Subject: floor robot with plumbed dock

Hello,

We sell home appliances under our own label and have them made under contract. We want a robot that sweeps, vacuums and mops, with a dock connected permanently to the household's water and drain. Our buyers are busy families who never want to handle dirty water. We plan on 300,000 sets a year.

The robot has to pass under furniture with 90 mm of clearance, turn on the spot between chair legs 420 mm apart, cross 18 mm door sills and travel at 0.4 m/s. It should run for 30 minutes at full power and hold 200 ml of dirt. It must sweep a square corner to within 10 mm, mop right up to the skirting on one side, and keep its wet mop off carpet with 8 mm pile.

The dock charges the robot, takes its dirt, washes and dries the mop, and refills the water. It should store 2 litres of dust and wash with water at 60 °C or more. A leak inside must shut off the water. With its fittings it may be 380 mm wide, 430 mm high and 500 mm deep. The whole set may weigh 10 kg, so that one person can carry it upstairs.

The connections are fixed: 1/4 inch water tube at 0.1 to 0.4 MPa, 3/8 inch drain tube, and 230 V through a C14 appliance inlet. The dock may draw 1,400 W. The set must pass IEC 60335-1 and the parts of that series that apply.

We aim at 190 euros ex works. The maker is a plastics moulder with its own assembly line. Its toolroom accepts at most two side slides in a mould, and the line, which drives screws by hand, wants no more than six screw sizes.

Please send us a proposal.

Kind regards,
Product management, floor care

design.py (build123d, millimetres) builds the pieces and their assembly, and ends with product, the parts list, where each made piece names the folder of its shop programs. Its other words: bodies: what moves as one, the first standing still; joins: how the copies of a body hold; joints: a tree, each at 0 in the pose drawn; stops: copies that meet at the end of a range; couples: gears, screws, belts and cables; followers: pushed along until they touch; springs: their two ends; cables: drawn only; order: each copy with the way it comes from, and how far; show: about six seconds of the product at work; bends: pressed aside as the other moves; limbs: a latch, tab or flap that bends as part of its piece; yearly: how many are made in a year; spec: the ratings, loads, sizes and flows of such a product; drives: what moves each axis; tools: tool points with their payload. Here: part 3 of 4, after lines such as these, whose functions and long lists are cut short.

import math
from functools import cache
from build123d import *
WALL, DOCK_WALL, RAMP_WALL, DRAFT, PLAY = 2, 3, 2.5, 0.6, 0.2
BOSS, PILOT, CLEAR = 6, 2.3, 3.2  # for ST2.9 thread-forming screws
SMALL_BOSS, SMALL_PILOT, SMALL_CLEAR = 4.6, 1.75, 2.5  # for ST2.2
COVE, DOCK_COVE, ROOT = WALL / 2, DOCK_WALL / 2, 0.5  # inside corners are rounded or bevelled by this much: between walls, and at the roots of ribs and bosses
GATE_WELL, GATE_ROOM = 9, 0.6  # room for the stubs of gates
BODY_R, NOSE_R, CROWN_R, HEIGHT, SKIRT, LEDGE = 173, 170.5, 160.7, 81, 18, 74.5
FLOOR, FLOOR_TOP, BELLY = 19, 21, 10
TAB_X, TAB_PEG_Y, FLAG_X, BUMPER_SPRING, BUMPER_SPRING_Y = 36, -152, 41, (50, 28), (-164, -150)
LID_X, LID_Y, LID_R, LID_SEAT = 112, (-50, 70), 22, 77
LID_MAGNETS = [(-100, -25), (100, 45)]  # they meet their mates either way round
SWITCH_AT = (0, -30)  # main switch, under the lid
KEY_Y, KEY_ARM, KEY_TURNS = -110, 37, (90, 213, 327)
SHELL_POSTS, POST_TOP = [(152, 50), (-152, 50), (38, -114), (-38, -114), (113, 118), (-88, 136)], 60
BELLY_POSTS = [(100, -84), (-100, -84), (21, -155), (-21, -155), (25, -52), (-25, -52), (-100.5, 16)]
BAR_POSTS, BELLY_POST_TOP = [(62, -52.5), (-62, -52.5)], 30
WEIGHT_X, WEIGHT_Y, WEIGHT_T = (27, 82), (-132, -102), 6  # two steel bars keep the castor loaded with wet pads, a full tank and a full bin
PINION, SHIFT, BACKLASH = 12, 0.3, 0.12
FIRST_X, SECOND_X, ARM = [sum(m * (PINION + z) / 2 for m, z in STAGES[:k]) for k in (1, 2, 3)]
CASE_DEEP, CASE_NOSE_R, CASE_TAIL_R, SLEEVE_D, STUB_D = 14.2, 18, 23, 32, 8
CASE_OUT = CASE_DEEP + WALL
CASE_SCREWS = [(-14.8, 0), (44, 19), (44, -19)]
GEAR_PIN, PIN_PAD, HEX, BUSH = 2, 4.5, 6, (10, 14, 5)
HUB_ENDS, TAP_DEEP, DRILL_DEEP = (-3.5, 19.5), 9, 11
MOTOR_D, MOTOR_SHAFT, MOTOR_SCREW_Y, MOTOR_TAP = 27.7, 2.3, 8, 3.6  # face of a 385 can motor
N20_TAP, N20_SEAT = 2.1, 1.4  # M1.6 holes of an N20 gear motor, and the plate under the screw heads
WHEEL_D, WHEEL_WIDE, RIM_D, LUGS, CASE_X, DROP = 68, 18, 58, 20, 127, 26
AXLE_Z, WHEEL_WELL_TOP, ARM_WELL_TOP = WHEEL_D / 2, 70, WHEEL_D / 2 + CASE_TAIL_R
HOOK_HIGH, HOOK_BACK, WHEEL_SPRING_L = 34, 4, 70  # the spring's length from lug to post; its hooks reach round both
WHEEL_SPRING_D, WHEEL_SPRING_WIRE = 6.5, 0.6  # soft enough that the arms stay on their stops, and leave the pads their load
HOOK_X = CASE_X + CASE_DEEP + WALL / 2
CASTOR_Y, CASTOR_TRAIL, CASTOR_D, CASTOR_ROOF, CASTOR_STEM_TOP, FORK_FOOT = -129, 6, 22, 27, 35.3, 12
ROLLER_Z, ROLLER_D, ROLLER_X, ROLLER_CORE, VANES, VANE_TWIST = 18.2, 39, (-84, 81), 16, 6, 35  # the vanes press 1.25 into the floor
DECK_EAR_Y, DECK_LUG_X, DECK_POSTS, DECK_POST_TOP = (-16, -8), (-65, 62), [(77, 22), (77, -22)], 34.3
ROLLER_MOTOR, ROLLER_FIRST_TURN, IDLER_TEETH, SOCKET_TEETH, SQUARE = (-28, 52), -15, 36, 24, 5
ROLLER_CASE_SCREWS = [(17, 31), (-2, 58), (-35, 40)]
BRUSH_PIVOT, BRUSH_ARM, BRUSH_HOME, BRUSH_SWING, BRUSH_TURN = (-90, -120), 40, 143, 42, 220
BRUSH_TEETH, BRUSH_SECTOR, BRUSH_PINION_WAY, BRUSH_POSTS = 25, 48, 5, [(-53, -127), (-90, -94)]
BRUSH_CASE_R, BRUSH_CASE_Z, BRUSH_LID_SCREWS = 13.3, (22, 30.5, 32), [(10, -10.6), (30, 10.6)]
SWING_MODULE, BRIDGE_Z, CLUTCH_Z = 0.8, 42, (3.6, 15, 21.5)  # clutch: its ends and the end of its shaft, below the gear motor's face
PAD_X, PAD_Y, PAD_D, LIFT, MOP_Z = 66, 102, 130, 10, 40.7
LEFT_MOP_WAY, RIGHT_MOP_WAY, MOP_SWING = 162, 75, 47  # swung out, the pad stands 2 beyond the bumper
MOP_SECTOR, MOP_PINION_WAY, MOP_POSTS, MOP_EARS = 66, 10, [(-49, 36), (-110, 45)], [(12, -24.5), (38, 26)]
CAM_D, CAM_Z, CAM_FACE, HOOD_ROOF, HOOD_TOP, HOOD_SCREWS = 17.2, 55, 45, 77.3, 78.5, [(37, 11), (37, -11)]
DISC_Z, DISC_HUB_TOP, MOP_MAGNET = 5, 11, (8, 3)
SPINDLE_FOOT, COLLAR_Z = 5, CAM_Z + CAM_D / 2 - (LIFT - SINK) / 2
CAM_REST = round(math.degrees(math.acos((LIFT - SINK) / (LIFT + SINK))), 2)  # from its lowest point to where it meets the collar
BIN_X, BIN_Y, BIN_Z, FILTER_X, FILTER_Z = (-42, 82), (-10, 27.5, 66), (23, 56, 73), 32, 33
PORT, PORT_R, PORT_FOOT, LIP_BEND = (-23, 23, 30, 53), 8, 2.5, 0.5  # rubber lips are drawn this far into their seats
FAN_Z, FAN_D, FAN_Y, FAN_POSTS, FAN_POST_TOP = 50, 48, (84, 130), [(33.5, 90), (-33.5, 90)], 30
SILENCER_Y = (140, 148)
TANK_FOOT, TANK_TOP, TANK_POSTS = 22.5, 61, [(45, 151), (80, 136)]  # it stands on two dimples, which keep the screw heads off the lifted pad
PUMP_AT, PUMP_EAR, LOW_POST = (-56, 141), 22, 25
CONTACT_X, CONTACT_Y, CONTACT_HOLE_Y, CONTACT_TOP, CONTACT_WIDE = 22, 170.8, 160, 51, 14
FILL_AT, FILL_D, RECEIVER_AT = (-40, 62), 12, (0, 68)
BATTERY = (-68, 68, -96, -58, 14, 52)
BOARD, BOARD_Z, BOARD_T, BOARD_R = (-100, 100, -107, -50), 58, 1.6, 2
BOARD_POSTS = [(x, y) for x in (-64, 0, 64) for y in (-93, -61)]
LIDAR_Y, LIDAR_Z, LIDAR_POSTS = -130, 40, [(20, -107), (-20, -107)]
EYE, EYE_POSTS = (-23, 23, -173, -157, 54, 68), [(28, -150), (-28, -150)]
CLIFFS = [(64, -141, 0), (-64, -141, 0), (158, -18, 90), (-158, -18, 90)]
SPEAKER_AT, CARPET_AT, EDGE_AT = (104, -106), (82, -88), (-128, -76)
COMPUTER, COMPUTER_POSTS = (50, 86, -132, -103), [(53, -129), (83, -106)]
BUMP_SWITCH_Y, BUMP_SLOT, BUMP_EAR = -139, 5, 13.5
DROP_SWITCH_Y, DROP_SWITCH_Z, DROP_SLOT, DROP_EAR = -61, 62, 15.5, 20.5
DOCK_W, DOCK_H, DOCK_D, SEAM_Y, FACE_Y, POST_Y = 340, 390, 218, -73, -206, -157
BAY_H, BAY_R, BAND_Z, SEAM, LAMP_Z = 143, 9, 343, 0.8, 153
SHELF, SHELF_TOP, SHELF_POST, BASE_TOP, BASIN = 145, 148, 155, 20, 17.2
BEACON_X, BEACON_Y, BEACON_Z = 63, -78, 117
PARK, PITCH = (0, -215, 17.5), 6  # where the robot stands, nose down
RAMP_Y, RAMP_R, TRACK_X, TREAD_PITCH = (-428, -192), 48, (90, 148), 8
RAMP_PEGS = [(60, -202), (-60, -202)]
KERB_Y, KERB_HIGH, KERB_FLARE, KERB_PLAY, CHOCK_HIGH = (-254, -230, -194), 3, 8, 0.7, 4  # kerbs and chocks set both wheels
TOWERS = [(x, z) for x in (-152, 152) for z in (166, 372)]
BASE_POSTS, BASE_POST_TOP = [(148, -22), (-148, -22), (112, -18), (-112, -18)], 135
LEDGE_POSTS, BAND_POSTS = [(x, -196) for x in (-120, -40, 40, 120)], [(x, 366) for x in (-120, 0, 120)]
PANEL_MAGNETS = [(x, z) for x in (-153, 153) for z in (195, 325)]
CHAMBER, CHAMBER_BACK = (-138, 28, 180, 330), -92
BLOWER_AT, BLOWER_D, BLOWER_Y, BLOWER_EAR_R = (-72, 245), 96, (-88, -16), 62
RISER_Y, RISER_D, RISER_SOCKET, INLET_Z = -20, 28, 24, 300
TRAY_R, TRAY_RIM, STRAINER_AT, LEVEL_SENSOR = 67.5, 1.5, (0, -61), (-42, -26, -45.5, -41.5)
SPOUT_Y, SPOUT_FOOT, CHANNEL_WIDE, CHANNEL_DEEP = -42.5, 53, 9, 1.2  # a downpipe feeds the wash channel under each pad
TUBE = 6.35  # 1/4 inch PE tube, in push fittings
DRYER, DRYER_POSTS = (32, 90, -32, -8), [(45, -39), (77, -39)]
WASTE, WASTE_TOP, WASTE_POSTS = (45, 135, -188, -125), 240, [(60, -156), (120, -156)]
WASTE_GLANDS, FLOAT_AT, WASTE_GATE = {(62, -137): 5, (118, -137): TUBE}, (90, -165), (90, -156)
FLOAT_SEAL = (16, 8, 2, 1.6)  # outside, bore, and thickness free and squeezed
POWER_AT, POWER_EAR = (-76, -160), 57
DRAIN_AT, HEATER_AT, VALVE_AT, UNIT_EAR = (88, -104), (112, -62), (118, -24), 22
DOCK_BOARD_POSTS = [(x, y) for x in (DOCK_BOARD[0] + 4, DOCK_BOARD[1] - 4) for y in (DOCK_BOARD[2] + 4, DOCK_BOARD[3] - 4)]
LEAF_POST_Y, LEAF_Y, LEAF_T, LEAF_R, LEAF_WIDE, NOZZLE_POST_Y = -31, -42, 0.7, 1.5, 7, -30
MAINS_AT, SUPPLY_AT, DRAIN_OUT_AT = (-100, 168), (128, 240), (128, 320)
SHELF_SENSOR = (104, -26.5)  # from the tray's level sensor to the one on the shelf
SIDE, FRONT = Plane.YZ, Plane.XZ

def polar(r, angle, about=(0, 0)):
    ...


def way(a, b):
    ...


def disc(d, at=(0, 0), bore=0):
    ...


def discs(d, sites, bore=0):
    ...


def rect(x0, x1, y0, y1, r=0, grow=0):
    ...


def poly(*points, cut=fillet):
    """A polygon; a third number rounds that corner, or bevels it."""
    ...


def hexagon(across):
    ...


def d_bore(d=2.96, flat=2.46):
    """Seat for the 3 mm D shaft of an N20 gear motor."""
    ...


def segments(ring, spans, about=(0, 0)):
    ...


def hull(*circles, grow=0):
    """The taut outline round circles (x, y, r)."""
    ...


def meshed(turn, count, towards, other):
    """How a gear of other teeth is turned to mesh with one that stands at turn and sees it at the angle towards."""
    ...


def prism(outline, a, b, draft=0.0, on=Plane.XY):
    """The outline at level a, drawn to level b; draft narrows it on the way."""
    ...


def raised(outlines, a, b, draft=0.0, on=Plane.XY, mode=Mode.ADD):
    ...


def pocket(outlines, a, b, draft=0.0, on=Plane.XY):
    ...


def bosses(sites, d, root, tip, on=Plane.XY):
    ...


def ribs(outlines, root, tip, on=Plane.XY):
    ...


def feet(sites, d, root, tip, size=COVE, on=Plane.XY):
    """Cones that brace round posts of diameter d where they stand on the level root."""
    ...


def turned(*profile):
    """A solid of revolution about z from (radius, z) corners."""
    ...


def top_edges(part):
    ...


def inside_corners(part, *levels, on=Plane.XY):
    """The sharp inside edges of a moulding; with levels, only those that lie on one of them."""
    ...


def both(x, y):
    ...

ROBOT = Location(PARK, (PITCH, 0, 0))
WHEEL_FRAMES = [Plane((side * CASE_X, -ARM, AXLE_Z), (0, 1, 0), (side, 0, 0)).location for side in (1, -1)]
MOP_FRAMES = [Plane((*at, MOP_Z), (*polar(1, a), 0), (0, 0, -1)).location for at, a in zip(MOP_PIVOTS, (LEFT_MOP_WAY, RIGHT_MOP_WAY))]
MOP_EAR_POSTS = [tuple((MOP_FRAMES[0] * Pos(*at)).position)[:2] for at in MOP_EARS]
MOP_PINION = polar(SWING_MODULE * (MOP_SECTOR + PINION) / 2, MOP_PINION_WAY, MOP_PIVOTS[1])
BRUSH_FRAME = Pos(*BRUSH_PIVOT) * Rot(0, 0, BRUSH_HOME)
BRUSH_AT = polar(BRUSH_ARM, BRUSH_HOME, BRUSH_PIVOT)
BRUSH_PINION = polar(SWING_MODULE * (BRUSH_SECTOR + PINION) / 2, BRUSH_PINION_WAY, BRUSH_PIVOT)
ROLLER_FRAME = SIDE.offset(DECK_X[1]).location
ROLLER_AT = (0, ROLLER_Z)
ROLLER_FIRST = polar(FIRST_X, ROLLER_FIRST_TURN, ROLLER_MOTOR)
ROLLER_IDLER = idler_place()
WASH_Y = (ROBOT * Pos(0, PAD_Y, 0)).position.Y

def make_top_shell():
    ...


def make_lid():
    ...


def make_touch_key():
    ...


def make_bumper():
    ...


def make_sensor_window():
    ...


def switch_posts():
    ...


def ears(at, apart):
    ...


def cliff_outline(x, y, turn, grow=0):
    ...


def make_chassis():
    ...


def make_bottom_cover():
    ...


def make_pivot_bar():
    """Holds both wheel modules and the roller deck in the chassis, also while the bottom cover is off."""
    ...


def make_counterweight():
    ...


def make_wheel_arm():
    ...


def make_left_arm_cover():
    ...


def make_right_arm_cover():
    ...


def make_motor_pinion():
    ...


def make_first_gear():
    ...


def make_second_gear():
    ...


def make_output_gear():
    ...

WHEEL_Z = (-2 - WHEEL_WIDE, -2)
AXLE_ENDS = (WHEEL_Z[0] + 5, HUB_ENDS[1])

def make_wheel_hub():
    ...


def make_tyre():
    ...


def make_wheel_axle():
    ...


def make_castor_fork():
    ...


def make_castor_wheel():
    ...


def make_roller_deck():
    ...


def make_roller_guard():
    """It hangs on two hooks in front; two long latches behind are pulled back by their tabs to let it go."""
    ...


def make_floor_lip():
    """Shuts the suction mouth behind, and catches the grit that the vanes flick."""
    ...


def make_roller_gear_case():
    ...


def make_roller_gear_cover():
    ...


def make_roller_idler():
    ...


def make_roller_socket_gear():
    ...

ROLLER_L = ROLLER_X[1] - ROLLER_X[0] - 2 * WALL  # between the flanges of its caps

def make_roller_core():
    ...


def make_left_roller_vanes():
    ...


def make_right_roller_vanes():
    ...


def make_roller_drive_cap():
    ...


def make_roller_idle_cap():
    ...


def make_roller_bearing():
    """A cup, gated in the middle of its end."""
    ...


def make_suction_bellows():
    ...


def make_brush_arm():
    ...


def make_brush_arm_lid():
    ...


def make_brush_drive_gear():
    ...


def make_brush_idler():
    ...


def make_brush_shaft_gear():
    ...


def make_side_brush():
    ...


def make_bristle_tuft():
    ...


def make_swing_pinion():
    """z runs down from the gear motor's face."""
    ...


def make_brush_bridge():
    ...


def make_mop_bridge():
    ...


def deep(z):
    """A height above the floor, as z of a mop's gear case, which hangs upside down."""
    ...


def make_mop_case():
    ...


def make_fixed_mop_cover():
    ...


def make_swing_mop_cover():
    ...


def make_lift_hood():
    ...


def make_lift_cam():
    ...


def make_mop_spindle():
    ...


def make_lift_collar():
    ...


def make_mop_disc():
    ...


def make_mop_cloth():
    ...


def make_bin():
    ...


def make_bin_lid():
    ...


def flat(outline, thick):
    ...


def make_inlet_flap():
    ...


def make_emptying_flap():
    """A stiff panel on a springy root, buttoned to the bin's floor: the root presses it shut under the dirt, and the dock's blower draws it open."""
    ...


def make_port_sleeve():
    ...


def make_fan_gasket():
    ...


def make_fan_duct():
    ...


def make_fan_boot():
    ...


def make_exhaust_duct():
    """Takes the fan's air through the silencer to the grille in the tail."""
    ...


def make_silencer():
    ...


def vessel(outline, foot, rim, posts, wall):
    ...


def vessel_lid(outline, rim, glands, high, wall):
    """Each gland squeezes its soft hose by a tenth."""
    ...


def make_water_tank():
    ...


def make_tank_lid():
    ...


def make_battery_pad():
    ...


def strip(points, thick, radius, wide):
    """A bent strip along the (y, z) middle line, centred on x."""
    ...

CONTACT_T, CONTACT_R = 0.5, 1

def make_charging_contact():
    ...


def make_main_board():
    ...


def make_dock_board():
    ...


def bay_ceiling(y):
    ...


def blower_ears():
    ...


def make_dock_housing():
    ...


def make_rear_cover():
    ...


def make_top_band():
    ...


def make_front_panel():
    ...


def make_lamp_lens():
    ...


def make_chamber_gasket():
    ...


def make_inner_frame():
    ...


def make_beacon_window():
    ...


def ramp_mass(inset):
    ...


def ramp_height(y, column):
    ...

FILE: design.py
def make_ramp():
    with BuildPart() as ramp:
        add(ramp_mass(0))
        mouth_y, throat_y, end_y = KERB_Y
        for s in (1, -1):  # the kerbs draw each tyre to within 0.7, and the chocks behind both set the robot straight
            for z, side in zip(WHEEL_Z, (-1, 1)):
                face = [(CASE_X + z + side * (KERB_PLAY + flare), y) for flare, y in ((KERB_FLARE, mouth_y), (0, throat_y), (0, end_y))]
                kerb = poly(*[(s * x, y) for x, y in face], *[(s * (x + side * 2.4), y) for x, y in face[::-1]])
                add(prism(kerb, 5, 30, DRAFT) & Pos(0, 0, KERB_HIGH) * ramp_mass(0))
            top = ramp_height(PARK[1], 2) + CHOCK_HIGH
            y = PARK[1] - AXLE_Z * math.sin(math.radians(PITCH)) + math.sqrt(AXLE_Z**2 - (PARK[2] + AXLE_Z * math.cos(math.radians(PITCH)) - top) ** 2) + 0.1
            raised(poly((y - 1, top - 5), (y + 3, top - 5), (y + 2, top), (y, top)), s * (CASE_X + WHEEL_Z[0] + 1), s * (CASE_X + WHEEL_Z[1] - 1), on=SIDE)
        add(ramp_mass(RAMP_WALL) & prism(rect(-200, 200, -390, 0) - rect(5 - TRACK_X[0], TRACK_X[0] - 5, -400, -330), 0, 40), mode=Mode.SUBTRACT)
        treads = [(y, ramp_height(y, 2)) for y in range(-300, -259, TREAD_PITCH)]  # grip for the wheels
        for s in (1, -1):
            raised([poly((y - 2, z - 1), (y + 2, z - 1), (y + 0.5, z + 0.55), (y - 0.5, z + 0.5)) for y, z in treads], s * (TRACK_X[0] + 6), s * (TRACK_X[1] - 6), on=SIDE)
            ribs(rect(s * 115.3, s * 116.7, -234, -196), ramp_height(-200, 2) - 1, 0)  # under the parked wheel
        raised(poly((-362, 2), (-355, 3.27), (-350, 3.33), (-343, 3.36), (-336, 2)), -12, 12, on=SIDE)  # the castor stands here
        bosses(RAMP_PEGS, 10, ramp_height(RAMP_PEGS[0][1], 1) - 1.2, WALL)
        pocket(discs(6.5, RAMP_PEGS), WALL, 10.5, DRAFT)
        pocket(rect(-150.3, 150.3, RAMP_Y[1], 0), 0, 40)
        pocket(rect(-152, 152, RAMP_Y[1], 0), 0, BASE_TOP)  # beside the dock's base the flanks end in a land
    return ramp.part


# ---------------------------------------------------------------- dock: inside
def channel_outline(x, grow=0):
    return rect(x - CHANNEL_WIDE / 2, x + CHANNEL_WIDE / 2, WASH_Y + 14, SPOUT_Y + 3.6, grow=grow)


def tray_outline(grow=0):
    r = TRAY_R + grow
    pans = disc(2 * r, (PAD_X, WASH_Y)) + disc(2 * r, (-PAD_X, WASH_Y)) + rect(-PAD_X, PAD_X, WASH_Y - 46 - grow, WASH_Y + r)
    return (pans + [channel_outline(x, grow) for x in (PAD_X, -PAD_X)]).face()


def above(height):
    """All that lies over a level of the parked robot."""
    return ROBOT * prism(rect(-300, 300, -300, 300), height, height + 100)


def duct_outline(grow=0):
    return rect(-24, 24, -186.5, -5.2, 4, grow)  # 45 x 13 inside, as high as the bin's inlet is wide


DOCK_PORT = (PORT[0], PORT[1], *[(ROBOT * Pos(0, y, PORT_FOOT)).position.Y for y in PORT[2:]])


def base_outline(inset):
    r = DOCK_WALL + DOCK_COVE + 0.5 - inset
    half = [(150 - inset, RAMP_Y[1] + 0.3 + inset, r), (150 - inset, POST_Y + 0.3 + inset, COVE + inset), (166 - inset, POST_Y + 0.3 + inset, r), (166 - inset, -3.3 - inset, r)]
    return poly(*half, *[(-x, y, r) for x, y, r in half[::-1]])


BASE_UNDER = BASE_TOP - DOCK_WALL


def base_skirt():
    with BuildPart() as skirt:
        raised(base_outline(0), 0, BASE_TOP, DRAFT)
        pocket(base_outline(DOCK_WALL), 0, BASE_UNDER, DRAFT)
        fillet(inside_corners(skirt), DOCK_COVE)
    return skirt.part


def base_ribs():
    """The walls of the dust duct, and the ribs that carry the tray."""
    with BuildPart() as grid:
        raised(base_outline(0.4), BASE_UNDER, BASE_UNDER + 1)
        ribs(duct_outline() - duct_outline(-1.6), BASE_UNDER + 1, WALL)
        ribs([rect(s * 23.5, s * 164.2, y - 0.7, y + 0.7) for s in (1, -1) for y in (-145, -85)], BASE_UNDER + 1, 0)
        chamfer(inside_corners(grid, BASE_UNDER), COVE)
    return grid.part

def make_dock_base():
    under = BASE_UNDER
    with BuildPart() as base:
        add([base_skirt(), base_ribs()])
        raised(discs(20, BASE_POSTS), under, BASE_POST_TOP, DRAFT)
        raised(disc(RISER_D + 4, (0, RISER_Y)), BASE_TOP - 1, BASE_TOP + RISER_SOCKET, DRAFT)
        feet(BASE_POSTS, 20, BASE_TOP, BASE_POST_TOP)
        feet([(0, RISER_Y)], RISER_D + 4, BASE_TOP, BASE_POST_TOP, ROOT)
        raised(tray_outline(2.6) + rect(*LEVEL_SENSOR, grow=2.6), under, BASIN - WALL, DRAFT)
        chamfer(inside_corners(base, BASIN - WALL), COVE)
        pocket(tray_outline(0.4) + rect(*LEVEL_SENSOR, grow=0.4), BASE_TOP, BASIN, DRAFT)
        pocket(disc(GATE_WELL, (0, WASH_Y)), BASIN, BASIN - GATE_ROOM, 30)  # clears the tray's gate
        add(prism(rect(*DOCK_PORT, PORT_R, 0.5), BASE_TOP - 1, 40, DRAFT) - above(PORT_FOOT))
        pocket(rect(*DOCK_PORT, PORT_R, -2), BASIN - WALL, 40, -DRAFT)
        pocket(disc(RISER_D + 0.1, (0, RISER_Y)), BASE_TOP, BASE_TOP + RISER_SOCKET, -DRAFT)
        pocket(disc(RISER_D - 3, (0, RISER_Y)), under - COVE, BASE_TOP)
        pocket(discs(16, BASE_POSTS), under, BASE_POST_TOP - WALL, DRAFT)
        chamfer(inside_corners(base, BASE_POST_TOP - WALL), COVE)
        pocket(discs(CLEAR, BASE_POSTS), BASE_POST_TOP - WALL, BASE_POST_TOP)
        raised([rect(x - 6, x + 6, y - 6, RAMP_Y[1] + 1, 2) for x, y in RAMP_PEGS], 0, WALL)
        raised(discs(6, RAMP_PEGS), WALL, 9, 2)
        pocket(discs(2.6, RAMP_PEGS), 0, 7.5)
    return base.part


def make_duct_cover():
    with BuildPart() as cover:
        raised(duct_outline(-0.7) & rect(-30, 30, -188.5, -6.5), 0.4, WALL)
        raised(duct_outline(-1.8) - duct_outline(-2.8), WALL, WALL + 1.2)
    return cover.part


def make_wash_tray():
    """Clean water runs down a shallow channel under each pad, which wipes it up; two scrapers press the dirty water out."""
    with BuildPart() as tray:
        raised(tray_outline(), BASIN, 42, -DRAFT)
        pocket(tray_outline(-1.6), BASIN + 1.8, 42, -DRAFT)
        add(above(TRAY_RIM), mode=Mode.SUBTRACT)
        for x in (PAD_X, -PAD_X):
            scrapers = [Pos(x, WASH_Y) * Rot(0, 0, a) * rect(14, 62, -1, 1) for a in (210, 330)]
            add([(prism(o, BASIN + 1, 42, DRAFT) - above(0)).solid() for o in scrapers + [channel_outline(x, -0.1)]])
            groove = rect(x - CHANNEL_WIDE / 2 + 1.8, x + CHANNEL_WIDE / 2 - 1.8, WASH_Y + 10, SPOUT_Y + 2)
            add(prism(groove, BASIN, 42, -DRAFT) & above(-CHANNEL_DEEP), mode=Mode.SUBTRACT)
            add(prism(channel_outline(x, -1.7), BASIN, 42, DRAFT) - above(-CHANNEL_DEEP - 1.8), mode=Mode.SUBTRACT)
    return tray.part


def make_strainer():
    foot = BASIN + 1.8
    with BuildPart() as strainer:
        raised(disc(25), foot, foot + 14, 8)
        pocket(disc(22), foot, foot + 12.5, 8)
        pocket([Rot(0, 0, a) * rect(9, 14, -0.7, 0.7) for a in range(0, 360, 30)], foot + 2.5, foot + 14, -1)
        pocket([Rot(0, 0, a) * rect(9, 14, -1.5, 1.5) for a in range(15, 360, 60)], foot, foot + 1.2)  # the last water runs in here
        pocket(disc(6), foot, foot + 14)
    return strainer.part


RISER_TOP = INLET_Z - RISER_D / 2 - 4


def make_dust_riser():
    return flat(disc(RISER_D, bore=RISER_D - 3), RISER_TOP - BASE_TOP)


def elbow_bore():
    mouth = 13 - CHAMBER_BACK
    return prism(disc(RISER_D - 4, (0, INLET_Z)), mouth, -RISER_Y, DRAFT, FRONT) + prism(disc(RISER_D, (0, INLET_Z)), mouth, mouth + 2, 0, FRONT)


@cache
def elbow_body():
    with BuildPart() as elbow:
        for end in (RISER_TOP - 8, INLET_Z + 16):
            raised(disc(RISER_D + 4, (0, RISER_Y)), INLET_Z, end, DRAFT)
        raised(disc(RISER_D, (0, INLET_Z)), -RISER_Y, 13 - CHAMBER_BACK, on=FRONT)
        pocket(disc(RISER_D + 0.25, (0, RISER_Y)), RISER_TOP - 8, RISER_TOP, DRAFT)
        pocket(disc(RISER_D + 2.4, (0, RISER_Y)), RISER_TOP - 8, RISER_TOP - 5.8, 30)  # leads the riser in; it is cemented from behind
        pocket(disc(RISER_D - 1.5, (0, RISER_Y)), RISER_TOP, INLET_Z + 14, DRAFT)
    return elbow.part


def make_dust_elbow():
    with BuildPart() as elbow:
        add(elbow_body())
        add(elbow_bore(), mode=Mode.SUBTRACT)
    return elbow.part


def lead_notch():
    x, z = BLOWER_AT
    return prism(rect(x - 3.5, x + 3.5, z - BLOWER_D / 2 - 4, z - BLOWER_D / 2 + 2), -CHAMBER_BACK - 9, 43, DRAFT, FRONT)


@cache
def cup_body():
    rim, end = -CHAMBER_BACK - 10, -BLOWER_Y[1] - 4
    with BuildPart() as cup:
        raised(disc(BLOWER_D + 5, BLOWER_AT), rim, end - WALL, DRAFT, FRONT)
        raised([hull((*at, 4.5), (*polar(-14, way(BLOWER_AT, at), at), 8)) for at in blower_ears()], rim, rim - DOCK_WALL, on=FRONT)
        pocket(disc(BLOWER_D + 0.8, BLOWER_AT), rim, end, DRAFT, FRONT)
        pocket(discs(CLEAR, blower_ears()), rim, rim - DOCK_WALL, on=FRONT)
        pocket(discs(16, [BLOWER_AT] + [polar(21, a, BLOWER_AT) for a in range(0, 360, 60)]), end, end - WALL, on=FRONT)
    return cup.part


def make_blower_cup():
    with BuildPart() as cup:
        add(cup_body())
        add(lead_notch(), mode=Mode.SUBTRACT)
    return cup.part


def make_blower_ring():
    return flat(disc(76, bore=58), 6)  # squeezed to 4


def make_dryer_duct():
    with BuildPart() as duct:
        raised(rect(*DRYER, 3), SHELF_POST, 46, DRAFT)
        raised(rect(*DRYER, 3) + [rect(x - 5, x + 5, y - 4, DRYER[2] + 1, 3) for x, y in DRYER_POSTS], SHELF_POST, SHELF_POST + WALL)
        pocket(rect(*DRYER, 3, -1.6), SHELF_POST + WALL, 46, DRAFT)
        pocket(discs(CLEAR, DRYER_POSTS), SHELF_POST, SHELF_POST + WALL)
    return duct.part


def waste_outline(grow=0):
    return rect(*WASTE, 8, grow)


def make_waste_chamber():
    return vessel(waste_outline, SHELF_TOP, WASTE_TOP, WASTE_POSTS, WALL)


def make_waste_lid():
    with BuildPart() as lid:
        add(vessel_lid(waste_outline, WASTE_TOP, WASTE_GLANDS, 8, WALL))
        pocket(disc(8.2, FLOAT_AT), WASTE_TOP, WASTE_TOP + WALL)
    return lid.part


LEAF_TOUCH = (ROBOT * Pos(0, CONTACT_Y, 44)).position
LEAF_LINE = [(LEAF_POST_Y + 5, SHELF_POST + LEAF_T / 2), (LEAF_Y, SHELF_POST + LEAF_T / 2), (LEAF_TOUCH.Y + 0.18, LEAF_TOUCH.Z), (LEAF_TOUCH.Y + 4.5, LEAF_TOUCH.Z - 6)]


def make_float_seal():
    return make_ring(*FLOAT_SEAL[:3])


def make_dock_contact():
    with BuildPart() as leaf:
        add(strip(LEAF_LINE, LEAF_T, LEAF_R, LEAF_WIDE))
        pocket(disc(SMALL_CLEAR, (0, LEAF_POST_Y)), SHELF_POST - 1, SHELF_POST + 1)
    return leaf.part


# ---------------------------------------------------------------- bought parts
def make_tapping_screw(d, length):
    head, high = 1.9 * d, 0.83 * d
    with BuildPart() as screw:
        add(turned((0, -length), (0.1 * d, -length), (d / 2, 0.8 * d - length), (d / 2, 0), (head / 2, 0), (head / 2, 0.55 * high), (head / 3, high), (0, high)))
        pocket(rect(-0.45 * d, 0.45 * d, -0.1 * d, 0.1 * d) + rect(-0.1 * d, 0.1 * d, -0.45 * d, 0.45 * d), high, high / 2)
    return screw.part


def make_pan_screw(d, length):
    head, high = {1.6: (3.2, 1.3), 2.5: (5, 2.1), 3: (5.6, 2.4)}[d]
    with BuildPart() as screw:
        add(turned((0, -length), (d / 2, -length), (d / 2, 0), (head / 2, 0), (head / 2, 0.55 * high), (head / 3, high), (0, high)))
        pocket(rect(-0.45 * d, 0.45 * d, -0.1 * d, 0.1 * d) + rect(-0.1 * d, 0.1 * d, -0.45 * d, 0.45 * d), high, high / 2)
    return screw.part


def make_ring(outer, bore, length):
    """Washers, bushes, magnets, and coil springs at their fitted length."""
    return flat(disc(outer, bore=bore), length)


def make_pin(d, length):
    with BuildPart() as pin:
        raised(disc(d), 0, length)
        chamfer(pin.edges().filter_by(GeomType.CIRCLE), d / 10)
    return pin.part


def make_can_motor(length, encoder=False):
    with BuildPart() as motor:
        raised(disc(MOTOR_D), 0, 5.5 - length)
        fillet(top_edges(motor), 0.9)
        raised(disc(MOTOR_D - 1), 5.5 - length, -length)
        raised(disc(10), -length - 2.5, 2)
        raised([rect(x - 0.2, x + 0.2, -1.4, 1.4) for x in (-9, 9)], -length, -length - 4)
        if encoder:
            raised(disc(26), -length - 3.5, -length - 2.3)
            raised(disc(14), -length - 7, -length - 3.5)
        pocket(disc(MOTOR_SHAFT + 0.04), -3, 2)
        pocket(discs(2.5, [(0, MOTOR_SCREW_Y), (0, -MOTOR_SCREW_Y)]), -MOTOR_TAP, 0)
    return motor.part


def make_can_shaft():
    with BuildPart() as shaft:
        raised(disc(MOTOR_SHAFT), -2.9, 12)
        chamfer(top_edges(shaft), 0.2)
    return shaft.part


def make_n20(encoder=True):
    with BuildPart() as motor:
        raised(rect(-6, 6, -5, 5), 0, -9)
        raised(disc(12) & rect(-6, 6, -5, 5), -9, -24)
        raised(disc(4), -26, 0.8)
        if encoder:
            raised(rect(-6, 6, -5, 6), -26.2, -25)
            raised(disc(9), -29.5, -26.2)
        pocket(disc(3.04), -3, 0.8)
        pocket(discs(1.6, ears((0, 0), 4.5)), -N20_TAP, 0)
    return motor.part


def make_n20_shaft():
    with BuildPart() as shaft:
        raised(disc(3), -2.9, 10)
        pocket(rect(-2, 2, 1, 2), 1.2, 10)
    return shaft.part


def make_slip_clutch():
    with BuildPart() as clutch:
        raised(disc(12), *CLUTCH_Z[:2])
        raised(d_bore(3, 2.5), CLUTCH_Z[1], CLUTCH_Z[2] - PLAY)
        pocket(d_bore(), 0, 10.5)
    return clutch.part


def make_computer_module():
    with BuildPart() as module:
        raised(rect(*COMPUTER, 1.5), LOW_POST, LOW_POST + BOARD_T)
        raised(rect(*COMPUTER, grow=-6), LOW_POST + BOARD_T, LOW_POST + 8)  # shield and heat spreader
        pocket(discs(SMALL_CLEAR, COMPUTER_POSTS), LOW_POST, LOW_POST + BOARD_T)
    return module.part


def make_main_switch():
    with BuildPart() as switch:
        raised(rect(-9, 9, -4, 4), -6, 0)
        raised(rect(0, 3.6, -1.8, 1.8), 0, 3.6)
    return switch.part


def make_lidar_base():
    with BuildPart() as base:
        raised(disc(44, (0, LIDAR_Y)), LIDAR_Z, LIDAR_Z + 5)
        raised([hull((*at, 4), (at[0] / 2, LIDAR_Y + 12, 6)) for at in LIDAR_POSTS], LIDAR_Z, LIDAR_Z + 2)
        pocket(discs(CLEAR, LIDAR_POSTS), LIDAR_Z, LIDAR_Z + 2)
        pocket(disc(12.1, (0, LIDAR_Y)), LIDAR_Z + 1, LIDAR_Z + 5)
    return base.part


def make_lidar_head():
    with BuildPart() as head:
        raised(disc(12, (0, LIDAR_Y)), LIDAR_Z + 1.1, LIDAR_Z + 6)
        raised(disc(36, (0, LIDAR_Y)), LIDAR_Z + 5.4, LIDAR_Z + 17)
        chamfer(top_edges(head), 1.5)
        pocket(discs(6, both(5, LIDAR_Z + 10)), -LIDAR_Y + 13, -LIDAR_Y + 20, on=FRONT)
    return head.part


def make_obstacle_module():
    with BuildPart() as module:
        raised(rect(*EYE[:4], 1.5), *EYE[4:])
        raised(rect(-32, 32, EYE[3] - 2, EYE_POSTS[0][1] + 4, 2), EYE[5] - 1.6, EYE[5])
        pocket(discs(SMALL_CLEAR, EYE_POSTS), EYE[5] - 2, EYE[5])
        pocket([disc(d, (x, 61)) for x, d in ((-15, 4), (0, 6), (15, 4))], -EYE[2], -EYE[2] - 0.8, on=FRONT)
    return module.part


def make_fan_motor():
    r, length = FAN_D / 2, FAN_Y[1] - FAN_Y[0]
    with BuildPart() as fan:
        add(turned((14, 0), (r, 0), (r, 26), (17, 27), (17, length), (0, length), (0, 21), (2.05, 21), (2.05, 14), (r - 2, 14), (r - 2, 2), (14, 2)))
        pocket(segments(disc(2 * r - 4, bore=36), [(a, a + 32) for a in range(0, 360, 40)]), 13, 28)
    return fan.part


def make_fan_impeller():
    with BuildPart() as wheel:
        add(turned((0, 3), (3, 3), (6, 10), (20.5, 12), (20.5, 13.4), (2, 13.4), (2, 20.9), (0, 20.9)))
        raised([Rot(0, 0, a) * poly((6, 0), (19, 6), (18.8, 6.8), (6, 0.8)) for a in range(0, 360, 40)], 4, 12.5)
    return wheel.part


def make_optical_switch(slot, ear):
    """Its slot opens towards -y; the beam crosses it 2 from the mouth."""
    with BuildPart() as switch:
        raised(rect(-5, 5, 0, ear - 3), 0, 7)
        raised(rect(-3, 3, ear - 6, ear + 3, 2), 0, 1.6)
        pocket(rect(-1.8, 1.8, 0, slot), 0, 7)
        pocket(disc(SMALL_CLEAR, (0, ear)), 0, 2)
    return switch.part


def make_edge_sensor():
    with BuildPart() as sensor:
        raised(rect(-3.5, 3.5, -8, 3.5, 1), 0, 1.6)
        raised(rect(-8, 6, -14, -6.5, 1), -16, 1.6)
        pocket(disc(SMALL_CLEAR), 0, 2)
    return sensor.part


def make_block(outline, low, high):
    with BuildPart() as block:
        raised(outline, low, high)
    return block.part


def make_battery():
    with BuildPart() as pack:
        raised(rect(*BATTERY[2:], 8), *BATTERY[:2], on=SIDE)
    return pack.part


def make_filter():
    with BuildPart() as cassette:
        raised(rect(-FILTER_X - 2, FILTER_X + 2, BIN_Y[2] - 9, BIN_Y[2] - 2.1) + rect(0.1 - FILTER_X, FILTER_X - 0.1, BIN_Y[2] - 3, BIN_Y[2] - 0.1), FILTER_Z, BIN_Z[2] - 0.3)
        pocket([poly((x - 1.5, BIN_Y[2]), (x + 1.5, BIN_Y[2]), (x, BIN_Y[2] - 7)) for x in range(-28, 29, 4)], FILTER_Z + 3, BIN_Z[2] - 4)
    return cassette.part


def footed(ear, hole, wide):
    """The foot plate of a bought unit, with a screw hole at each end."""
    with BuildPart() as foot:
        raised(rect(-ear - 4, ear + 4, -wide / 2, wide / 2, 3), 0, WALL)
        pocket(discs(hole, ears((0, 0), ear)), 0, WALL)
    return foot.part


def make_small_pump():
    with BuildPart() as pump:
        add(footed(PUMP_EAR, SMALL_CLEAR, 9))
        raised(rect(-17, -1, -8, 8, 2), 1, 18)
        raised(disc(15.5, (0, 9.5)), -1, 17, on=SIDE)
        raised(discs(3.4, [(-9, -4), (-9, 4)], 1.8), 18, 24)
    return pump.part


def make_drain_pump():
    with BuildPart() as pump:
        add(footed(UNIT_EAR, CLEAR, 28))
        raised(rect(-15, 15, -15, 15, 4), 1, 30)
        raised(disc(MOTOR_D), 30, 68)
        raised(discs(11, both(9.5, 16), TUBE), -14, -25, on=SIDE)  # push fittings
    return pump.part


def make_flow_heater():
    with BuildPart() as heater:
        add(footed(UNIT_EAR, CLEAR, 20))
        raised(disc(30), 1, 110)
        raised(discs(11, [(0, 6.5), (0, -6.5)], TUBE), 110, 122)  # push fittings: an outlet for each pad, and the inlet
        raised(disc(11, (0, 14), TUBE), 13, 24, on=FRONT)
        raised(discs(14, [(0, 50), (0, 80)]), 12, 22, on=FRONT)  # thermostat and thermal fuse
    return heater.part


def make_inlet_valve():
    with BuildPart() as valve:
        add(footed(UNIT_EAR, CLEAR, 20))
        raised(rect(-17, 17, -11, 11, 3), 1, 22)
        raised(rect(-17, 3, -11, 11, 2), 22, 76)  # coils: wash, and over it refill
        raised(discs(10, [(10, -5.5), (10, 5.5)], TUBE), 22, 32)  # push fittings: supply and wash
        raised(rect(-13, -7, -16.5, -10), 6, 16)
        raised(disc(4.6, (-10, -14), 3), 16, 22)  # refill
    return valve.part


def make_main_valve():
    """It stands outside on the dock's back, with its outlet through the wall and its inlet pointing down."""
    with BuildPart() as valve:
        add(footed(UNIT_EAR, CLEAR, 20))
        raised(rect(-15, 15, -11, 11, 3), 1, 20)
        raised(rect(-11, 11, -10, 10, 2), 19, 46)  # coil
        raised(disc(12 - PLAY, bore=TUBE), -9, 1)
        raised(disc(11, (0, 12), TUBE), -10, -21, on=FRONT)
    return valve.part


def make_power_module():
    with BuildPart() as module:
        add(footed(POWER_EAR, CLEAR, 20))
        raised(rect(-51, 51, -29, 29, 2), 0, 23)
    return module.part


def make_blower():
    r, length = BLOWER_D / 2, BLOWER_Y[1] - BLOWER_Y[0]
    with BuildPart() as blower:
        add(turned((0, 10), (15, 10), (15, 0), (r, 0, 2), (r, 30), (38, 34), (38, length), (0, length)))
    return blower.part


def make_dryer():
    x0, x1, y0, y1 = DRYER
    with BuildPart() as dryer:
        raised(rect(*DRYER, 3), SHELF_POST + WALL, SHELF_POST + 30)
        raised(disc(x1 - x0, ((x0 + x1) / 2, SHELF_POST + 46)), -y0, -y1, on=FRONT)
        raised([rect(x - 5, x + 5, y - 4, y0 + 1, 3) for x, y in DRYER_POSTS], SHELF_POST + WALL, SHELF_POST + WALL + 1)
        pocket(discs(CLEAR, DRYER_POSTS), SHELF_POST, SHELF_POST + 4)
        pocket(rect(*DRYER, 3, -2), SHELF_POST, SHELF_POST + 14)
        pocket(disc(34, ((x0 + x1) / 2, SHELF_POST + 46)), -y0, -y0 - 14, on=FRONT)
    return dryer.part


def make_dust_bag():
    front, back = -FACE_Y - 8, -CHAMBER_BACK + 9
    with BuildPart() as bag:
        raised(rect(*CHAMBER, 16, -6), back, front, on=FRONT)
        pocket(rect(*CHAMBER, 16, -6.6), back + 1.5, front - 0.6, on=FRONT)
        pocket(disc(RISER_D - 0.8, (0, INLET_Z)), back, back + 2, on=FRONT)
    return bag.part


def make_fill_valve():
    with BuildPart() as valve:
        raised(disc(FILL_D, FILL_AT), -156, -167, on=FRONT)
        pocket(disc(FILL_D - 1, FILL_AT), -167, -164.4, 45, FRONT)  # a cone catches the nozzle 3.7 off centre
        pocket(disc(6, FILL_AT), -161, -167, on=FRONT)
    return valve.part


FILL_MOUTH = (ROBOT * Pos(FILL_AT[0], 167, FILL_AT[1])).position


def make_refill_nozzle():
    x = FILL_AT[0]
    with BuildPart() as nozzle:
        raised(rect(x - 4.5, x + 4.5, -47, -40.5, 1), FILL_MOUTH.Z - 5, SHELF_POST + WALL)
        raised(rect(x - 4.5, x + 4.5, -44, NOZZLE_POST_Y + 4, 1), SHELF_POST, SHELF_POST + WALL)
        raised(disc(3.6, (x, FILL_MOUTH.Z), 2), 46, 5 - FILL_MOUTH.Y, on=FRONT)
        raised(disc(4, (x, -44), 2), SHELF_POST + WALL, SHELF_POST + 8)
        pocket(disc(SMALL_CLEAR, (x, NOZZLE_POST_Y)), SHELF_POST, SHELF_POST + WALL)
    return nozzle.part


def make_float_switch():
    with BuildPart() as switch:
        raised(disc(8), 12, -45)  # M8
        raised(disc(18), -FLOAT_SEAL[3], -FLOAT_SEAL[3] - 3)
        raised(disc(24), -22, -40)
    return switch.part


def make_float_nut():
    return flat(hexagon(13) - disc(8), 6.8)


def make_wall_fitting(d, outer_tube):
    """A union through the wall, with a push fitting at each end."""
    with BuildPart() as fitting:
        raised(disc(d - PLAY), -9, 0)
        raised(disc(d + 0.8), -DOCK_WALL, -DOCK_WALL - 2, 15)  # snap-in bead
        raised(disc(d + 5), 0, 3)
        raised(disc(d), 3, 16)
        pocket(disc(4.3), 16, -9)
        pocket(disc(TUBE), 2, -9)
        pocket(disc(outer_tube), 16, 4)
    return fitting.part


def make_mains_inlet():
    with BuildPart() as inlet:
        raised(rect(-13.7, 13.7, -9.95, 9.95), 0, -20)
        raised(rect(-15.3, 15.3, -11.3, 11.3, 2), 0, 2.5)
        raised(rect(-14.2, 14.2, -4, 4), -DOCK_WALL, -6, 6)  # snap-in catches
        pocket(poly((-12, -8), (12, -8), (12, 3), (7, 8), (-7, 8), (-12, 3)), 2.5, -14)
        raised([rect(x - 1, x + 1, y - 2, y + 2) for x, y in ((-7, -2), (7, -2), (0, 2))], -14, -2)
    return inlet.part


# ---------------------------------------------------------------- where the screws sit
UNDER = Rot(180, 0, 0)
BACKWARD, FORWARD = Rot(-90, 0, 0), Rot(90, 0, 0)  # z towards +y, z towards -y


def over(sites, z, frame=ROBOT):
    return [frame * Pos(x, y, z) for x, y in sites]


def below(sites, z, frame=ROBOT):
    return [at * UNDER for at in over(sites, z, frame)]


def behind(sites, y):
    return [Pos(x, y, z) * BACKWARD for x, z in sites]


DOCK = Location()
WHEELS, MOPS = [ROBOT * f for f in WHEEL_FRAMES], [ROBOT * f for f in MOP_FRAMES]
GEARBOXES = dict(zip(("left wheel", "right wheel", "left mop", "right mop"), WHEELS + MOPS))
DRIVE, BRUSH = ROBOT * ROLLER_FRAME, ROBOT * BRUSH_FRAME
ROLLER_MOTOR_AT = DRIVE * Pos(*ROLLER_MOTOR) * Rot(0, 0, ROLLER_FIRST_TURN)
PADS = [ROBOT * Pos(x, PAD_Y) * Rot(0, 0, a) for x, a in ((PAD_X, LEFT_MOP_WAY), (-PAD_X, RIGHT_MOP_WAY))]
LIFTS = [f * Plane((CAM_FACE, 0, deep(CAM_Z)), (0, -1, 0), (1, 0, 0)).location for f in MOPS]
CAMS = [f * Rot(0, 0, CAM_REST) for f in LIFTS]
SWINGS = [ROBOT * Pos(*at, BRIDGE_Z + WALL) * UNDER for at in (BRUSH_PINION, MOP_PINION)]
SWING_SHAFTS = [f * Rot(0, 0, -a - 180 - 180 / PINION) for f, a in zip(SWINGS, (BRUSH_PINION_WAY, MOP_PINION_WAY))]
BRUSH_MOTOR = BRUSH * Pos(0, 0, BRUSH_CASE_Z[2]) * UNDER
BRUSH_HUB = ROBOT * Pos(*BRUSH_AT) * Rot(0, 0, BRUSH_TURN)
CASTOR = ROBOT * Pos(0, CASTOR_Y)
CASTOR_AXLE = CASTOR * Pos(0, -CASTOR_TRAIL, CASTOR_D / 2) * SIDE.location
FAN = ROBOT * Pos(0, FAN_Y[0], FAN_Z) * BACKWARD
IDLER_TURN = meshed(ROLLER_FIRST_TURN, PINION, way(ROLLER_FIRST, ROLLER_IDLER), IDLER_TEETH)
SOCKET_TURN = meshed(IDLER_TURN, IDLER_TEETH, way(ROLLER_IDLER, ROLLER_AT), SOCKET_TEETH)
ROLLER = ROBOT * SIDE.offset(ROLLER_X[0] + WALL).location * Pos(*ROLLER_AT) * Rot(0, 0, SOCKET_TURN)
MOTOR_HOLES, N20_HOLES = [(0, MOTOR_SCREW_Y), (0, -MOTOR_SCREW_Y)], ears((0, 0), 4.5)
UNITS = {"power": (POWER_AT, POWER_EAR), "drain": (DRAIN_AT, UNIT_EAR), "heater": (HEATER_AT, UNIT_EAR), "valve": (VALVE_AT, UNIT_EAR)}

SCREWS = {
    "Screw ST2.9": {
        "shell": below(SHELL_POSTS, POST_TOP - WALL), "belly": below(BELLY_POSTS, FLOOR - WALL), "bar": below(BAR_POSTS, FLOOR - WALL), "tank": below(TANK_POSTS, TANK_FOOT - WALL),
        "bridges": over(BRUSH_POSTS + MOP_POSTS, BRIDGE_Z + WALL), "lidar": over(LIDAR_POSTS, LIDAR_Z + 2), "fan": over(FAN_POSTS, FAN_POST_TOP + WALL),
        "castor": over([(0, CASTOR_Y)], CASTOR_STEM_TOP + 0.8), "base": below(BASE_POSTS, BASE_POST_TOP - WALL, DOCK),
        "ledge": below(LEDGE_POSTS, bay_ceiling(LEDGE_POSTS[0][1] + 2), DOCK), "waste": below(WASTE_POSTS, SHELF, DOCK), "dryer": over(DRYER_POSTS, SHELF_POST + WALL + 1, DOCK),
        "units": over([p for at, ear in UNITS.values() for p in ears(at, ear)], SHELF_POST + WALL, DOCK),
        "blower": behind(blower_ears(), CHAMBER_BACK + 10 + DOCK_WALL), "band": behind(BAND_POSTS, FACE_Y + DOCK_WALL), "rear": behind(TOWERS, SEAM_Y + WALL),
        "main valve": behind(ears(SUPPLY_AT, UNIT_EAR), WALL),
    },
    "Screw ST2.2": {
        **{name: over(CASE_SCREWS, CASE_OUT, f) for name, f in GEARBOXES.items()},
        "roller cover": over(ROLLER_CASE_SCREWS, CASE_OUT, DRIVE), "roller case": over(DECK_POSTS, DECK_POST_TOP + WALL),
        "brush lid": over(BRUSH_LID_SCREWS, BRUSH_CASE_Z[2], BRUSH), "brush": below([BRUSH_AT], 8.2),
        "left hood": below(HOOD_SCREWS, deep(CAM_Z + 5 + WALL), MOPS[0]), "right hood": below(HOOD_SCREWS, deep(CAM_Z + 5 + WALL), MOPS[1]),
        "mop ears": over(MOP_EAR_POSTS, deep(CASE_DEEP)), "board": over(BOARD_POSTS, BOARD_Z + BOARD_T), "eye": below(EYE_POSTS, EYE[5] - 1.6),
        "computer": over(COMPUTER_POSTS, LOW_POST + BOARD_T),
        "sensors": over(switch_posts()[0], LOW_POST + 1.6) + over(switch_posts()[1] + [EDGE_AT], DROP_SWITCH_Z + 1.6),
        "pump": over(ears(PUMP_AT, PUMP_EAR), LOW_POST + WALL), "contacts": over(both(CONTACT_X, CONTACT_HOLE_Y), LOW_POST + CONTACT_T),
        "shelf": over(DOCK_BOARD_POSTS, SHELF_POST + BOARD_T, DOCK) + over([(FILL_AT[0], NOZZLE_POST_Y)], SHELF_POST + WALL, DOCK)
        + over(both(CONTACT_X, LEAF_POST_Y), SHELF_POST + LEAF_T, DOCK),
    },
    "Motor screw": {**{name + " motor": over(MOTOR_HOLES, WALL, f) for name, f in GEARBOXES.items()}, "roller motor": over(MOTOR_HOLES, WALL, ROLLER_MOTOR_AT)},
    "Gear motor screw": {"brush swing": over(N20_HOLES, N20_SEAT, SWINGS[0]), "mop swing": over(N20_HOLES, N20_SEAT, SWINGS[1]), "brush motor": over(N20_HOLES, N20_SEAT, BRUSH_MOTOR)},
    "Shaft screw": {"left axle": over([(ARM, 0)], HUB_ENDS[1] + 0.8, WHEELS[0]), "right axle": over([(ARM, 0)], HUB_ENDS[1] + 0.8, WHEELS[1]),
                    "left hub": below([(ARM, 0)], AXLE_ENDS[0] - WALL, WHEELS[0]), "right hub": below([(ARM, 0)], AXLE_ENDS[0] - WALL, WHEELS[1]),
                    "left collar": over([(0, 0)], COLLAR_Z + 4, PADS[0]), "right collar": over([(0, 0)], COLLAR_Z + 4, PADS[1])},
}


def screw_places(kind):
    return [at for group in SCREWS[kind].values() for at in group]


def copies(piece, places):
    return [at * piece for at in places]


if __name__ == "__main__":
    boxes = list(GEARBOXES.values())
    first_gears = [f * Pos(FIRST_X, 0) for f in boxes] + [DRIVE * Pos(*ROLLER_FIRST) * Rot(0, 0, ROLLER_FIRST_TURN)]
    pins = [f * Pos(x, 0, 0.1) for f in boxes for x in (FIRST_X, SECOND_X)] + over([ROLLER_FIRST, ROLLER_IDLER], 0.1, DRIVE)
    bushes = [f * Pos(ARM, 0, z) for f in boxes for z in (WALL - BUSH[2], CASE_DEEP)] + [DRIVE * Pos(*ROLLER_AT)]
    axles = [f * Pos(ARM, 0) for f in WHEELS]
    magnets = over(LID_MAGNETS, LID_SEAT - 2) + over(LID_MAGNETS, LID_SEAT) + behind(PANEL_MAGNETS, FACE_Y) + behind(PANEL_MAGNETS, FACE_Y - 2)
    drop_switches = [at * Rot(0, 0, 180) for at in over(both(HOOK_X, DROP_SWITCH_Y), DROP_SWITCH_Z)]
    wheel_springs = [ROBOT * Pos(x, HOOK_BACK - ARM, AXLE_Z + HOOK_HIGH) * BACKWARD for x in (HOOK_X, -HOOK_X)]
    bumper_springs = [ROBOT * Pos(x, BUMPER_SPRING_Y[0], z) * BACKWARD for x, z in both(*BUMPER_SPRING)]
    assembly = Compound(children=[
        DOCK * make_dock_housing(),  # Dock housing-1
        DOCK * make_rear_cover(),  # Rear cover-1
        DOCK * make_top_band(),  # Top band-1
        DOCK * make_front_panel(),  # Front panel-1
        Pos(0, DOCK_WALL - DOCK_D, LAMP_Z) * FORWARD * make_lamp_lens(),  # Lamp lens-1
        Pos(0, FACE_Y + 6, LAMP_Z) * FORWARD * make_pin(5, 8),  # Status lamp-1
        Pos(0, FACE_Y, 0) * FORWARD * make_chamber_gasket(),  # Chamber gasket-1
        DOCK * make_inner_frame(),  # Inner frame-1
        DOCK * make_beacon_window(),  # Beacon window-1
        Pos(0, BEACON_Y + 2.4, 0) * BACKWARD * make_block(rect(-40, 40, 4 - SHELF, -4 - BEACON_Z), 0, 4),  # Beacon module-1
        DOCK * make_ramp(),  # Ramp-1
        DOCK * make_dock_base(),  # Dock base-1
        DOCK * make_duct_cover(),  # Duct cover-1
        DOCK * make_wash_tray(),  # Wash tray-1
        Pos(*STRAINER_AT) * make_strainer(),  # Strainer-1
        Pos(0, RISER_Y, BASE_TOP) * make_dust_riser(),  # Dust riser-1
        DOCK * make_dust_elbow(),  # Dust elbow-1
        DOCK * make_dust_bag(),  # Dust bag-1
        *copies(make_blower(), behind([BLOWER_AT], BLOWER_Y[0])),  # Blower
        *copies(make_blower_ring(), behind([BLOWER_AT], CHAMBER_BACK) + behind([BLOWER_AT], BLOWER_Y[1] - 2)),  # Blower ring
        DOCK * make_blower_cup(),  # Blower cup-1
        DOCK * make_dryer_duct(),  # Dryer duct-1
        DOCK * make_dryer(),  # Dryer-1
        DOCK * make_waste_chamber(),  # Waste chamber-1
        DOCK * make_waste_lid(),  # Waste lid-1
        Pos(*FLOAT_AT, WASTE_TOP) * make_float_switch(),  # Float switch-1
        Pos(*FLOAT_AT, WASTE_TOP - FLOAT_SEAL[2]) * make_float_seal(),  # Float seal-1
        Pos(*FLOAT_AT, WASTE_TOP + WALL) * make_float_nut(),  # Float nut-1
        *copies(make_block(rect(*LEVEL_SENSOR), BASIN, BASIN + 8), [DOCK, Pos(*SHELF_SENSOR, SHELF_TOP - BASIN)]),  # Level sensor
        Pos(*DRAIN_AT, SHELF_POST) * make_drain_pump(),  # Drain pump-1
        Pos(*HEATER_AT, SHELF_POST) * make_flow_heater(),  # Water heater-1
        Pos(*VALVE_AT, SHELF_POST) * make_inlet_valve(),  # Inlet valve-1
        Pos(*POWER_AT, SHELF_POST) * make_power_module(),  # Power module-1
        Pos(0, 0, SHELF_POST) * make_dock_board(),  # Dock board-1
        DOCK * make_refill_nozzle(),  # Refill nozzle-1
        *copies(make_dock_contact(), over(both(CONTACT_X, 0), 0, DOCK)),  # Dock contact
        *copies(make_mains_inlet(), behind([MAINS_AT], 0)),  # Mains inlet
        *copies(make_main_valve(), behind([SUPPLY_AT], 0)),  # Main valve
        *copies(make_wall_fitting(16, 1.5 * TUBE), behind([DRAIN_OUT_AT], 0)),  # Drain fitting
        ROBOT * Pos(*PUMP_AT, LOW_POST) * make_small_pump(),  # Water pump-1
        ROBOT * make_chassis(),  # Chassis-1
        ROBOT * make_top_shell(),  # Top shell-1
        ROBOT * make_bottom_cover(),  # Bottom cover-1
        ROBOT * make_pivot_bar(),  # Pivot bar-1
        *copies(make_counterweight(), [ROBOT * Pos(x, sum(WEIGHT_Y) / 2, BELLY + WALL + WEIGHT_T / 2) * SIDE.location for x in (WEIGHT_X[0], -WEIGHT_X[1])]),  # Counterweight
        ROBOT * make_lid(),  # Lid-1
        ROBOT * Pos(*SWITCH_AT, LID_SEAT - WALL) * make_main_switch(),  # Main switch-1
        ROBOT * make_touch_key(),  # Touch key-1

        ROBOT * make_block(rect(-30, 30, KEY_Y - 20, KEY_Y + 20, 3), HEIGHT - 4.4, HEIGHT - 3.2),  # Key module-1
        ROBOT * make_bumper(),  # Bumper-1
        ROBOT * make_sensor_window(),  # Sensor window-1
        *copies(make_ring(6, 4.8, BUMPER_SPRING_Y[1] - BUMPER_SPRING_Y[0]), bumper_springs),  # Bumper spring
        *copies(make_wheel_arm(), WHEELS),  # Wheel arm
        WHEELS[0] * make_left_arm_cover(),  # Left arm cover-1
        WHEELS[1] * make_right_arm_cover(),  # Right arm cover-1
        *copies(make_can_motor(37.8, True), WHEELS),  # Wheel motor
        *copies(make_can_shaft(), WHEELS),  # Wheel motor shaft
        *copies(make_motor_pinion(), boxes + [ROLLER_MOTOR_AT]),  # Motor pinion
        *copies(make_first_gear(), first_gears),  # First gear
        *copies(make_second_gear(), [f * Pos(SECOND_X, 0) for f in boxes]),  # Second gear
        *copies(make_output_gear(), [f * Pos(ARM, 0) for f in boxes]),  # Output gear
        *copies(make_pin(GEAR_PIN, 16), pins),  # Gear pin
        *copies(make_ring(BUSH[1], BUSH[0], BUSH[2]), bushes),  # Bush
        *copies(make_wheel_axle(), axles),  # Wheel axle
        *copies(make_wheel_hub(), axles),  # Wheel hub
        *copies(make_tyre(), axles),  # Tyre
        *copies(make_ring(9, 3.2, 0.8), [at * Pos(0, 0, HUB_ENDS[1]) for at in axles] + [CASTOR * Pos(0, 0, CASTOR_STEM_TOP)]),  # Washer
        *copies(make_ring(WHEEL_SPRING_D, WHEEL_SPRING_D - 2 * WHEEL_SPRING_WIRE, WHEEL_SPRING_L), wheel_springs),  # Wheel spring
        CASTOR * make_castor_fork(),  # Castor fork-1
        CASTOR_AXLE * make_castor_wheel(),  # Castor wheel-1
        CASTOR_AXLE * Pos(0, 0, -11) * make_pin(3, 22),  # Castor axle-1
        ROBOT * make_roller_deck(),  # Roller deck-1
        ROBOT * make_roller_guard(),  # Roller guard-1
        ROBOT * SIDE.offset(ROLLER_X[0]).location * make_floor_lip(),  # Floor lip-1
        ROBOT * make_suction_bellows(),  # Suction bellows-1
        DRIVE * make_roller_gear_case(),  # Roller gear case-1
        DRIVE * make_roller_gear_cover(),  # Roller gear cover-1
        ROLLER_MOTOR_AT * make_can_motor(37.8),  # Roller motor-1
        ROLLER_MOTOR_AT * make_can_shaft(),  # Roller motor shaft-1
        DRIVE * Pos(*ROLLER_IDLER) * Rot(0, 0, IDLER_TURN) * make_roller_idler(),  # Roller idler-1
        DRIVE * Pos(*ROLLER_AT) * Rot(0, 0, SOCKET_TURN) * make_roller_socket_gear(),  # Roller socket gear-1
        ROLLER * make_roller_core(),  # Roller core-1
        ROLLER * make_right_roller_vanes(),  # Right roller vanes-1
        ROLLER * Pos(0, 0, ROLLER_L / 2) * Rot(0, 0, -VANE_TWIST) * make_left_roller_vanes(),  # Left roller vanes-1
        ROLLER * Pos(0, 0, ROLLER_L) * make_roller_drive_cap(),  # Roller drive cap-1
        ROLLER * UNDER * make_roller_idle_cap(),  # Roller idle cap-1
        ROLLER * UNDER * make_roller_bearing(),  # Roller bearing-1
        BRUSH * make_brush_arm(),  # Brush arm-1
        BRUSH * make_brush_arm_lid(),  # Brush arm lid-1
        BRUSH_MOTOR * make_n20(False),  # Brush motor-1
        BRUSH_MOTOR * make_n20_shaft(),  # Brush motor shaft-1
        BRUSH * make_brush_drive_gear(),  # Brush drive gear-1
        BRUSH * Pos(BRUSH_ARM / 2, 0) * make_brush_idler(),  # Brush idler-1
        BRUSH * Pos(BRUSH_ARM, 0) * make_brush_shaft_gear(),  # Brush shaft gear-1
        BRUSH_HUB * make_side_brush(),  # Side brush-1
        *copies(make_bristle_tuft(), [BRUSH_HUB, BRUSH_HUB * Rot(0, 0, 90)]),  # Bristle tuft
        ROBOT * make_brush_bridge(),  # Brush bridge-1
        ROBOT * make_mop_bridge(),  # Mop bridge-1
        *copies(make_n20(), SWINGS),  # Gear motor
        *copies(make_n20(), LIFTS),  # Lift motor
        *copies(make_n20_shaft(), SWING_SHAFTS),  # Gear motor shaft
        *copies(make_n20_shaft(), CAMS),  # Lift motor shaft
        *copies(make_slip_clutch(), SWING_SHAFTS),  # Slip clutch
        *copies(make_swing_pinion(), SWING_SHAFTS),  # Swing pinion
        *copies(make_mop_case(), MOPS),  # Mop case
        MOPS[0] * make_fixed_mop_cover(),  # Fixed mop cover-1
        MOPS[1] * make_swing_mop_cover(),  # Swing mop cover-1
        *copies(make_can_motor(26), MOPS),  # Mop motor
        *copies(make_can_shaft(), MOPS),  # Mop motor shaft
        *copies(make_lift_cam(), CAMS),  # Lift cam
        *copies(make_lift_hood(), MOPS),  # Lift hood
        *copies(make_mop_spindle(), PADS),  # Mop spindle
        *copies(make_lift_collar(), PADS),  # Lift collar
        *copies(make_ring(10, 8.8, HOOD_ROOF - COLLAR_Z - WALL), [at * Pos(0, 0, COLLAR_Z + WALL) for at in PADS]),  # Mop spring
        *copies(make_mop_disc(), PADS),  # Mop disc
        *copies(make_ring(MOP_MAGNET[0], 0, MOP_MAGNET[1]), [at * Pos(0, 0, SPINDLE_FOOT - MOP_MAGNET[1]) for at in PADS]),  # Mop magnet
        *copies(make_block(disc(PAD_D - 8, bore=90), 4, DISC_Z), PADS),  # Hook-and-loop ring
        *copies(make_mop_cloth(), PADS),  # Mop cloth
        ROBOT * make_bin(),  # Bin-1
        ROBOT * make_bin_lid(),  # Bin lid-1
        ROBOT * make_filter(),  # Filter-1
        ROBOT * Pos(0, 0, BIN_Z[1] + 1.6) * make_inlet_flap(),  # Inlet flap-1
        ROBOT * make_emptying_flap(),  # Emptying flap-1
        ROBOT * make_port_sleeve(),  # Port sleeve-1
        ROBOT * Pos(0, BIN_Y[2] + 2, 0) * FORWARD * make_fan_gasket(),  # Fan gasket-1
        ROBOT * make_fan_duct(),  # Fan duct-1
        FAN * make_fan_boot(),  # Fan boot-1
        FAN * make_fan_motor(),  # Suction fan-1
        FAN * make_fan_impeller(),  # Fan impeller-1
        ROBOT * make_exhaust_duct(),  # Exhaust duct-1
        ROBOT * Pos(0, SILENCER_Y[1], 0) * FORWARD * make_silencer(),  # Silencer-1
        ROBOT * make_water_tank(),  # Water tank-1
        ROBOT * make_tank_lid(),  # Tank lid-1
        ROBOT * make_fill_valve(),  # Fill valve-1
        ROBOT * make_battery(),  # Battery-1
        ROBOT * Pos(0, 0, BELLY + WALL) * make_battery_pad(),  # Battery pad-1
        ROBOT * Pos(0, 0, BOARD_Z) * make_main_board(),  # Main board-1
        *copies(make_charging_contact(), over(both(CONTACT_X, 0), 0)),  # Charging contact
        ROBOT * make_computer_module(),  # Computer module-1
        ROBOT * make_lidar_base(),  # Lidar base-1
        ROBOT * make_lidar_head(),  # Lidar head-1
        ROBOT * make_obstacle_module(),  # Obstacle module-1
        *copies(make_optical_switch(BUMP_SLOT, BUMP_EAR), over(both(FLAG_X, BUMP_SWITCH_Y), LOW_POST)),  # Optical switch
        *copies(make_optical_switch(DROP_SLOT, DROP_EAR), drop_switches),  # Drop switch
        ROBOT * Pos(*EDGE_AT, DROP_SWITCH_Z) * make_edge_sensor(),  # Edge sensor-1
        *copies(make_block(cliff_outline(0, 0, 0), 0, 10), [ROBOT * Pos(x, y, FLOOR_TOP) * Rot(0, 0, a) for x, y, a in CLIFFS]),  # Cliff sensor
        ROBOT * Pos(*CARPET_AT, BELLY + 0.5) * make_ring(14, 0, 13),  # Carpet sensor-1
        ROBOT * Pos(*SPEAKER_AT, FLOOR_TOP) * make_ring(28, 0, 5),  # Speaker-1
        ROBOT * Pos(RECEIVER_AT[0], 164, RECEIVER_AT[1]) * BACKWARD * make_pin(6.8, 8),  # Dock receiver-1
